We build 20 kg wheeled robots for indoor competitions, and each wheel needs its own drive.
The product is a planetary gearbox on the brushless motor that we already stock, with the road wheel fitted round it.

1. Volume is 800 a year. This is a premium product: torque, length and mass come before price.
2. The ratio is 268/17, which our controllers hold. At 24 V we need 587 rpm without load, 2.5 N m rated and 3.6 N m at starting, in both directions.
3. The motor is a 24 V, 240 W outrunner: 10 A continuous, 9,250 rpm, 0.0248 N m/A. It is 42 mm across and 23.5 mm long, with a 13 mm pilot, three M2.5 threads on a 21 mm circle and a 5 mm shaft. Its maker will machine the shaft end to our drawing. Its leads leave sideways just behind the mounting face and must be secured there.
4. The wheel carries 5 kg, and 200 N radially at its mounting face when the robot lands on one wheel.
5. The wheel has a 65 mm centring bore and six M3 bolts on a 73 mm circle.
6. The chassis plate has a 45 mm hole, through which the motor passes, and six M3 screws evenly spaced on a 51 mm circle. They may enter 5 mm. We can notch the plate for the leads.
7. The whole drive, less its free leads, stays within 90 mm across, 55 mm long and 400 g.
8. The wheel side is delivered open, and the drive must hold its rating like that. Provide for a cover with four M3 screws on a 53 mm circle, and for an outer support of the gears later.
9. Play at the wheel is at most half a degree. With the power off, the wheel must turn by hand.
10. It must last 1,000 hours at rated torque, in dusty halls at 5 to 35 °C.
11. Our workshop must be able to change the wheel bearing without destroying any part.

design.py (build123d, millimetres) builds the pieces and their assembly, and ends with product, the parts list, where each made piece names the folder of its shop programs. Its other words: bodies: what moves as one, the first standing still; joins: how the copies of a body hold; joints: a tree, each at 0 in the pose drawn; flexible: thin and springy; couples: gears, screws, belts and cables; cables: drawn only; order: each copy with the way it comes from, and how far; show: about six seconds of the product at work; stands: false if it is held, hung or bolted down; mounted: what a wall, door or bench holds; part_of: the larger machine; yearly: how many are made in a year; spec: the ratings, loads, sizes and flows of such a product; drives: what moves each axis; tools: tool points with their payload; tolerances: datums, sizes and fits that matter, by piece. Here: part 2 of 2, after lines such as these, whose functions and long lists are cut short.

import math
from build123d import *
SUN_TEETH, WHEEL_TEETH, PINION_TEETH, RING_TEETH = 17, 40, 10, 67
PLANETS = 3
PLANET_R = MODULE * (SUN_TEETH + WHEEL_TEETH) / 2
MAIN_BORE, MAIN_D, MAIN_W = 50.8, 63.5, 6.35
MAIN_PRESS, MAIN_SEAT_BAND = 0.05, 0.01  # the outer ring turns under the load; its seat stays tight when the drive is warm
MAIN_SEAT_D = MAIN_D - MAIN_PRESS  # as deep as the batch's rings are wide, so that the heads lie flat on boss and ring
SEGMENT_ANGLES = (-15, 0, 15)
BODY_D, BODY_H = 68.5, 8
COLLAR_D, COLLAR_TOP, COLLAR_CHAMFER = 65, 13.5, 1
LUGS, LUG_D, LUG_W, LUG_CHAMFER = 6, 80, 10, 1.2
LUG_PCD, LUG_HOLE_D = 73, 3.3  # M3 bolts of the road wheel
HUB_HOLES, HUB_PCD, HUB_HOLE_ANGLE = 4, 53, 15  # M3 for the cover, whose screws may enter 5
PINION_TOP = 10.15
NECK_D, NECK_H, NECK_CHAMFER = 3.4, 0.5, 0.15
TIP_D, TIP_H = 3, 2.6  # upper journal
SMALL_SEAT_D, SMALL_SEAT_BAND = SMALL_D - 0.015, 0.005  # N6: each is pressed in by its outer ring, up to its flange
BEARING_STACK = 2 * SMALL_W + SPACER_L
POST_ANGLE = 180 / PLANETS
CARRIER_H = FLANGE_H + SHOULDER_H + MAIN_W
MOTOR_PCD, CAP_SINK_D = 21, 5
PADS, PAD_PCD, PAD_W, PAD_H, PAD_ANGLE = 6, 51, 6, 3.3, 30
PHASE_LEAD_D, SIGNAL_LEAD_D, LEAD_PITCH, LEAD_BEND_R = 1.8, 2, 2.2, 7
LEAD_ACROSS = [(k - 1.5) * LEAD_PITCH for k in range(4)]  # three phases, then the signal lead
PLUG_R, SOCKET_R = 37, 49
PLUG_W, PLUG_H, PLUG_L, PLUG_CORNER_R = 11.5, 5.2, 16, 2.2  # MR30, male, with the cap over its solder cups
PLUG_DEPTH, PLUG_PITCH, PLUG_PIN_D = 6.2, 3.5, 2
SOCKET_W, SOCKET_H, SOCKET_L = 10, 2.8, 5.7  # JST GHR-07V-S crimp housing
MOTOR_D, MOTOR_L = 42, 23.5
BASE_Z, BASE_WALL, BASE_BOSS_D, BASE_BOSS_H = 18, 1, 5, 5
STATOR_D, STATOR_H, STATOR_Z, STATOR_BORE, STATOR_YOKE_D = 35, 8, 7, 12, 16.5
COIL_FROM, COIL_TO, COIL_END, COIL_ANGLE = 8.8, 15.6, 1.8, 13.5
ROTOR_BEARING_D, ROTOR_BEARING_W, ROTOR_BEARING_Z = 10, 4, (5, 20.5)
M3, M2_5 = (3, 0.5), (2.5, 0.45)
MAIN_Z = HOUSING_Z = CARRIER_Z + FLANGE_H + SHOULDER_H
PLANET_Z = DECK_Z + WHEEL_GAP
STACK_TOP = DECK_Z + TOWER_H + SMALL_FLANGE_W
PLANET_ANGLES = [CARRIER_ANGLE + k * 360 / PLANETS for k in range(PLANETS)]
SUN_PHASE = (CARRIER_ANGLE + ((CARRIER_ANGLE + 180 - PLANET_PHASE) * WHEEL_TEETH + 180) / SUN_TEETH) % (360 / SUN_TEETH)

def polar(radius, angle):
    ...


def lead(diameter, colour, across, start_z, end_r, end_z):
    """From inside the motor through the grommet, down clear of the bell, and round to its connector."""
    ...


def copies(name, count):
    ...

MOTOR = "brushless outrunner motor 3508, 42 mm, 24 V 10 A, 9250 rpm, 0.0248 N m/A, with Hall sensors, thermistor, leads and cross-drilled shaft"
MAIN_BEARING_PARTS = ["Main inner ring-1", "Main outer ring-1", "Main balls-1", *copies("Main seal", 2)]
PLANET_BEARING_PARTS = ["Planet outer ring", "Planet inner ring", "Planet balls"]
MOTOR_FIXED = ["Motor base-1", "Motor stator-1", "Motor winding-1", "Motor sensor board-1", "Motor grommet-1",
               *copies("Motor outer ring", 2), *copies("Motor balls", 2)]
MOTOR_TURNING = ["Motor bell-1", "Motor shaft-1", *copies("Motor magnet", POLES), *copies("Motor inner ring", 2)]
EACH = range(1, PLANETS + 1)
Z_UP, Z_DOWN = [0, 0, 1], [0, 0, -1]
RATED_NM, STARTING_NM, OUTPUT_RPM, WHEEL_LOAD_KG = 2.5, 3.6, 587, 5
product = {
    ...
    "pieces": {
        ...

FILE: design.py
        "Cap screw": {"bought": "ISO4762 M2.5x10", "finish": "blackened steel"},
        "Guard screw": {"bought": "ISO7380 M2.5x5", "finish": "blackened steel"},
        "Motor base": {"bought": MOTOR, "material": "aluminium", "finish": "black anodised", "grams": 9,
                       "threads": [{"male": False, "d": M2_5[0], "pitch": M2_5[1], "from": [*at, MOTOR_L], "to": [*at, MOTOR_L - BASE_BOSS_H]}
                                   for at in (polar(MOTOR_PCD / 2, POST_ANGLE + k * 360 / PLANETS) for k in range(PLANETS))]},
        "Motor stator": {"bought": MOTOR, "material": "electrical steel", "finish": "steel", "grams": 27},
        "Motor winding": {"bought": MOTOR, "material": "copper", "finish": "copper", "grams": 20},
        "Motor sensor board": {"bought": MOTOR, "material": "FR4", "finish": "green plastic", "grams": 2},
        "Motor bell": {"bought": MOTOR, "material": "aluminium and steel", "finish": "black anodised", "grams": 24},
        "Motor shaft": {"bought": MOTOR, "material": "hardened steel", "finish": "blackened steel", "grams": 6},
        "Motor magnet": {"bought": MOTOR, "material": "neodymium magnet", "finish": "nickel", "grams": 0.9},
        "Motor inner ring": {"bought": MOTOR, "material": "bearing steel", "finish": "ground steel", "grams": 0.4},
        "Motor outer ring": {"bought": MOTOR, "material": "bearing steel", "finish": "ground steel", "grams": 0.8},
        "Motor balls": {"bought": MOTOR, "material": "bearing steel", "finish": "ground steel", "grams": 0.1},
        "Motor grommet": {"bought": MOTOR, "material": "silicone", "finish": "black rubber", "grams": 0.1},
        "Phase plug": {"bought": "keyed 3-pin in-line power plug MR30 with cap, 15 A, 30 A peak", "material": "PA6", "finish": "yellow plastic", "grams": 1.5},
        "Signal socket": {"bought": "keyed 7-way crimp housing JST GHR-07V-S with socket contacts, 1 A", "material": "PBT", "finish": "white plastic", "grams": 0.2},
    },
    "bodies": {
        "carrier": ["Carrier-1"],
        "output": ["Housing-1", "Ring gear-1", "Main outer ring-1", "Main balls-1", *copies("Main seal", 2), *copies("Clamp screw", LUGS)],
        "rotor": ["Sun-1", "Sun pin-1", *MOTOR_TURNING],
        **{f"planet {k}": [*(f"{name}-{k}" for name in ("Planet pinion", "Planet wheel", "Shim", "Planet spacer", "Planet screw")),
                           *(f"Planet inner ring-{n}" for n in (k, k + PLANETS))] for k in EACH},
    },
    "joins": [
        ["Ring gear-1", "Housing-1", "press"],
        ["Main outer ring-1", "Housing-1", "press"],
        ["Sun pin-1", "Sun-1", "press"],
        ["Sun pin-1", "Motor shaft-1", "press"],
        # The spline carries the torque; retaining compound fills its play and holds the wheel on
        *[[f"Planet wheel-{k}", f"Planet pinion-{k}", "glue"] for k in EACH],
        *[[ring, "Carrier-1", "press"] for ring in copies("Planet outer ring", 2 * PLANETS)],
    ],
    "tolerances": {
        "Carrier": {"features": [{"at": [*polar(PLANET_R, k * 360 / PLANETS), CARRIER_H], "d": SMALL_SEAT_D, "size": [-SMALL_SEAT_BAND, SMALL_SEAT_BAND]}
                                 for k in range(PLANETS)]},
        "Housing": {"features": [{"at": [MAIN_SEAT_D / 2, 0, MAIN_W / 2], "size": [-MAIN_SEAT_BAND, MAIN_SEAT_BAND]}]},
    },
    "joints": [
        {"name": "output", "type": "hinge", "on": "carrier", "moves": "output", "at": [0, 0, MAIN_Z + MAIN_W / 2], "axis": Z_UP},
        *[{"name": f"planet {k}", "type": "hinge", "on": "carrier", "moves": f"planet {k}",
           "at": [*polar(PLANET_R, angle), STACK_TOP - BEARING_STACK / 2], "axis": Z_UP} for k, angle in zip(EACH, PLANET_ANGLES)],
        {"name": "rotor", "type": "hinge", "on": "carrier", "moves": "rotor", "at": [0, 0, ROTOR_BEARING_Z[1]], "axis": Z_UP},
    ],
    # The sun drives all three wheels, and their pinions drive the ring; listed from the output back, through one wheel
    "couples": [
        *[{"follows": f"planet {k}", "drive": "output", "ratio": RING_TEETH / PINION_TEETH, "between": [f"Planet pinion-{k}", "Ring gear-1"]} for k in EACH],
        {"follows": "rotor", "drive": "planet 1", "ratio": -WHEEL_TEETH / SUN_TEETH, "between": ["Sun-1", "Planet wheel-1"]},
    ],
    "drives": [{"joint": "output", "by": ["Motor stator-1", "Motor bell-1"], "rated": RATED_NM, "peak": STARTING_NM, "speed": OUTPUT_RPM * 6, "brake": False}],
    # The payload is the road wheel's share of the robot, which the output bearing carries from the lugs; put on the axis
    "tools": [{"on": "Housing-1", "at": [0, 0, HOUSING_Z + BODY_H], "payload_kg": WHEEL_LOAD_KG}],
    # Supply: the robot's 24 V battery feeds a separate controller through a 20 A fuse; the robot's stop cuts that feed.
    # The controller is set to 8 A continuous and 11.5 A peak, and backs off if the thermistor reads hot. Less 0.6 A of no-load current,
    # that is 0.184 and 0.27 N m at the rotor, and 2.55 and 3.75 N m at the output after 12% lost in teeth, bearings and seals.
    # Motor: the controller's three phases, through the phase plug (30 A peak) and three 18 AWG PTFE leads to the winding.
    # Hall sensors and thermistor: 5 V, 30 mA from the controller, through the signal socket and a 7-core lead to the sensor board.
    # There is no brake, and no lead crosses a joint. On the robot the leads pass behind the chassis plate and are tied to it.
    "cables": [
        *[lead(PHASE_LEAD_D, colour, LEAD_ACROSS[k], STATOR_Z + STATOR_H + COIL_END, PLUG_R + (k - 1) * PLUG_PITCH, PLUG_H / 2)
          for k, colour in enumerate(("red", "black", "yellow"))],
        lead(SIGNAL_LEAD_D, "black", LEAD_ACROSS[3], MOTOR_L - BASE_BOSS_H, SOCKET_R, SOCKET_H / 2),
    ],
    "order": [
        {"put": ["Carrier-1"]},
        # The planet bearings go into the bare carrier, and no pressing force passes through their balls.
        *[step for k in EACH for step in (
            {"put": [f"{name}-{k}" for name in PLANET_BEARING_PARTS], "from": Z_UP, "travel": 8},
            {"put": [f"Planet spacer-{k}"], "from": Z_DOWN, "travel": 18},
            {"put": [f"{name}-{k + PLANETS}" for name in PLANET_BEARING_PARTS], "from": Z_DOWN, "travel": 14})],
        {"put": copies("Post", PLANETS), "from": Z_UP, "travel": 12},
        {"put": copies("Cap screw", 2 * PLANETS)[PLANETS:], "from": Z_DOWN, "travel": 22},
        {"put": MAIN_BEARING_PARTS, "from": Z_UP, "travel": 22},
        {"put": copies("Clamp segment", PLANETS), "from": Z_UP, "travel": 14},
        {"put": copies("Segment screw", PLANETS * len(SEGMENT_ANGLES)), "from": Z_UP, "travel": 20},
        # A fixture turns every wheel against the same flanks of its spline while the compound cures. The planets slide in with
        # their timing lines parallel, and slide out again once their screws are undone, which frees the output bearing.
        *[step for k in EACH for step in (
            {"group": f"planet {k}", "steps": [
                {"put": [f"Planet pinion-{k}"]},
                {"put": [f"Planet wheel-{k}"], "from": Z_DOWN, "travel": 18},
                {"put": [f"Shim-{k}"], "from": Z_DOWN, "travel": 14}]},
            {"put": [f"@planet {k}"], "from": Z_UP, "travel": 26})],
        {"put": copies("Planet screw", PLANETS), "from": Z_DOWN, "travel": 14},
        # The sun's hub lies in a V-block while the pin goes in, which spares the motor's bearings.
        {"group": "motor", "steps": [
            {"put": MOTOR_FIXED + MOTOR_TURNING},
            {"put": ["Sun-1"], "from": Z_UP, "travel": 12},
            {"put": ["Sun pin-1"], "from": [*polar(1, SUN_PHASE), 0], "travel": 26}]},
        {"put": ["@motor"], "from": Z_DOWN, "travel": 24},
        {"put": copies("Cap screw", PLANETS), "from": Z_UP, "travel": 32},
        # The ring gear is turned until its ears drop into their pockets, and then pressed. The teeth are greased, and the shell,
        # warmed to 100 C, drops over the outer ring without force; warmed again, it comes off.
        {"group": "shell", "steps": [{"put": ["Housing-1"]}, {"put": ["Ring gear-1"], "from": Z_UP, "travel": 10}]},
        {"put": ["@shell"], "from": Z_UP, "travel": 24},
        {"put": copies("Clamp screw", LUGS), "from": Z_DOWN, "travel": 12},
        {"put": ["Lead guard-1"], "from": Z_DOWN, "travel": 28},
        {"put": copies("Guard screw", 2), "from": Z_DOWN, "travel": 12},
        # The connectors come on the motor's leads and hang clear of the work; a step of their own
        {"put": ["Phase plug-1", "Signal socket-1"], "from": Z_DOWN, "travel": 24},
    ],
    "show": [
        {"move": {"output": 30}, "seconds": 2, "steady": True},
        {"move": {"output": 360}, "seconds": 2.5},
        {"move": {"output": 0}, "seconds": 2},
    ],
    "stands": False,
    "mounted": ["Carrier-1"],
    "part_of": "wheeled robot",
    "spec": {
        "size": [LUG_D, None, PLANET_Z + PINION_TOP + NECK_H + TIP_H],
        "grams": 320,
        "volts": 24,
        "watts": 240,
        "mates": [["Housing-1", f"PCD {LUG_PCD}"], ["Housing-1", f"PCD {HUB_PCD}"], ["Carrier-1", f"PCD {PAD_PCD}"]],
        "loads": [{"joint": "output", "newton_metres": STARTING_NM},
                  {"on": "Housing-1", "newtons": 200, "way": [1, 0, 0], "at": [-COLLAR_D / 2, 0, HOUSING_Z + BODY_H]}],  # a 20 kg robot on one wheel
    },
}
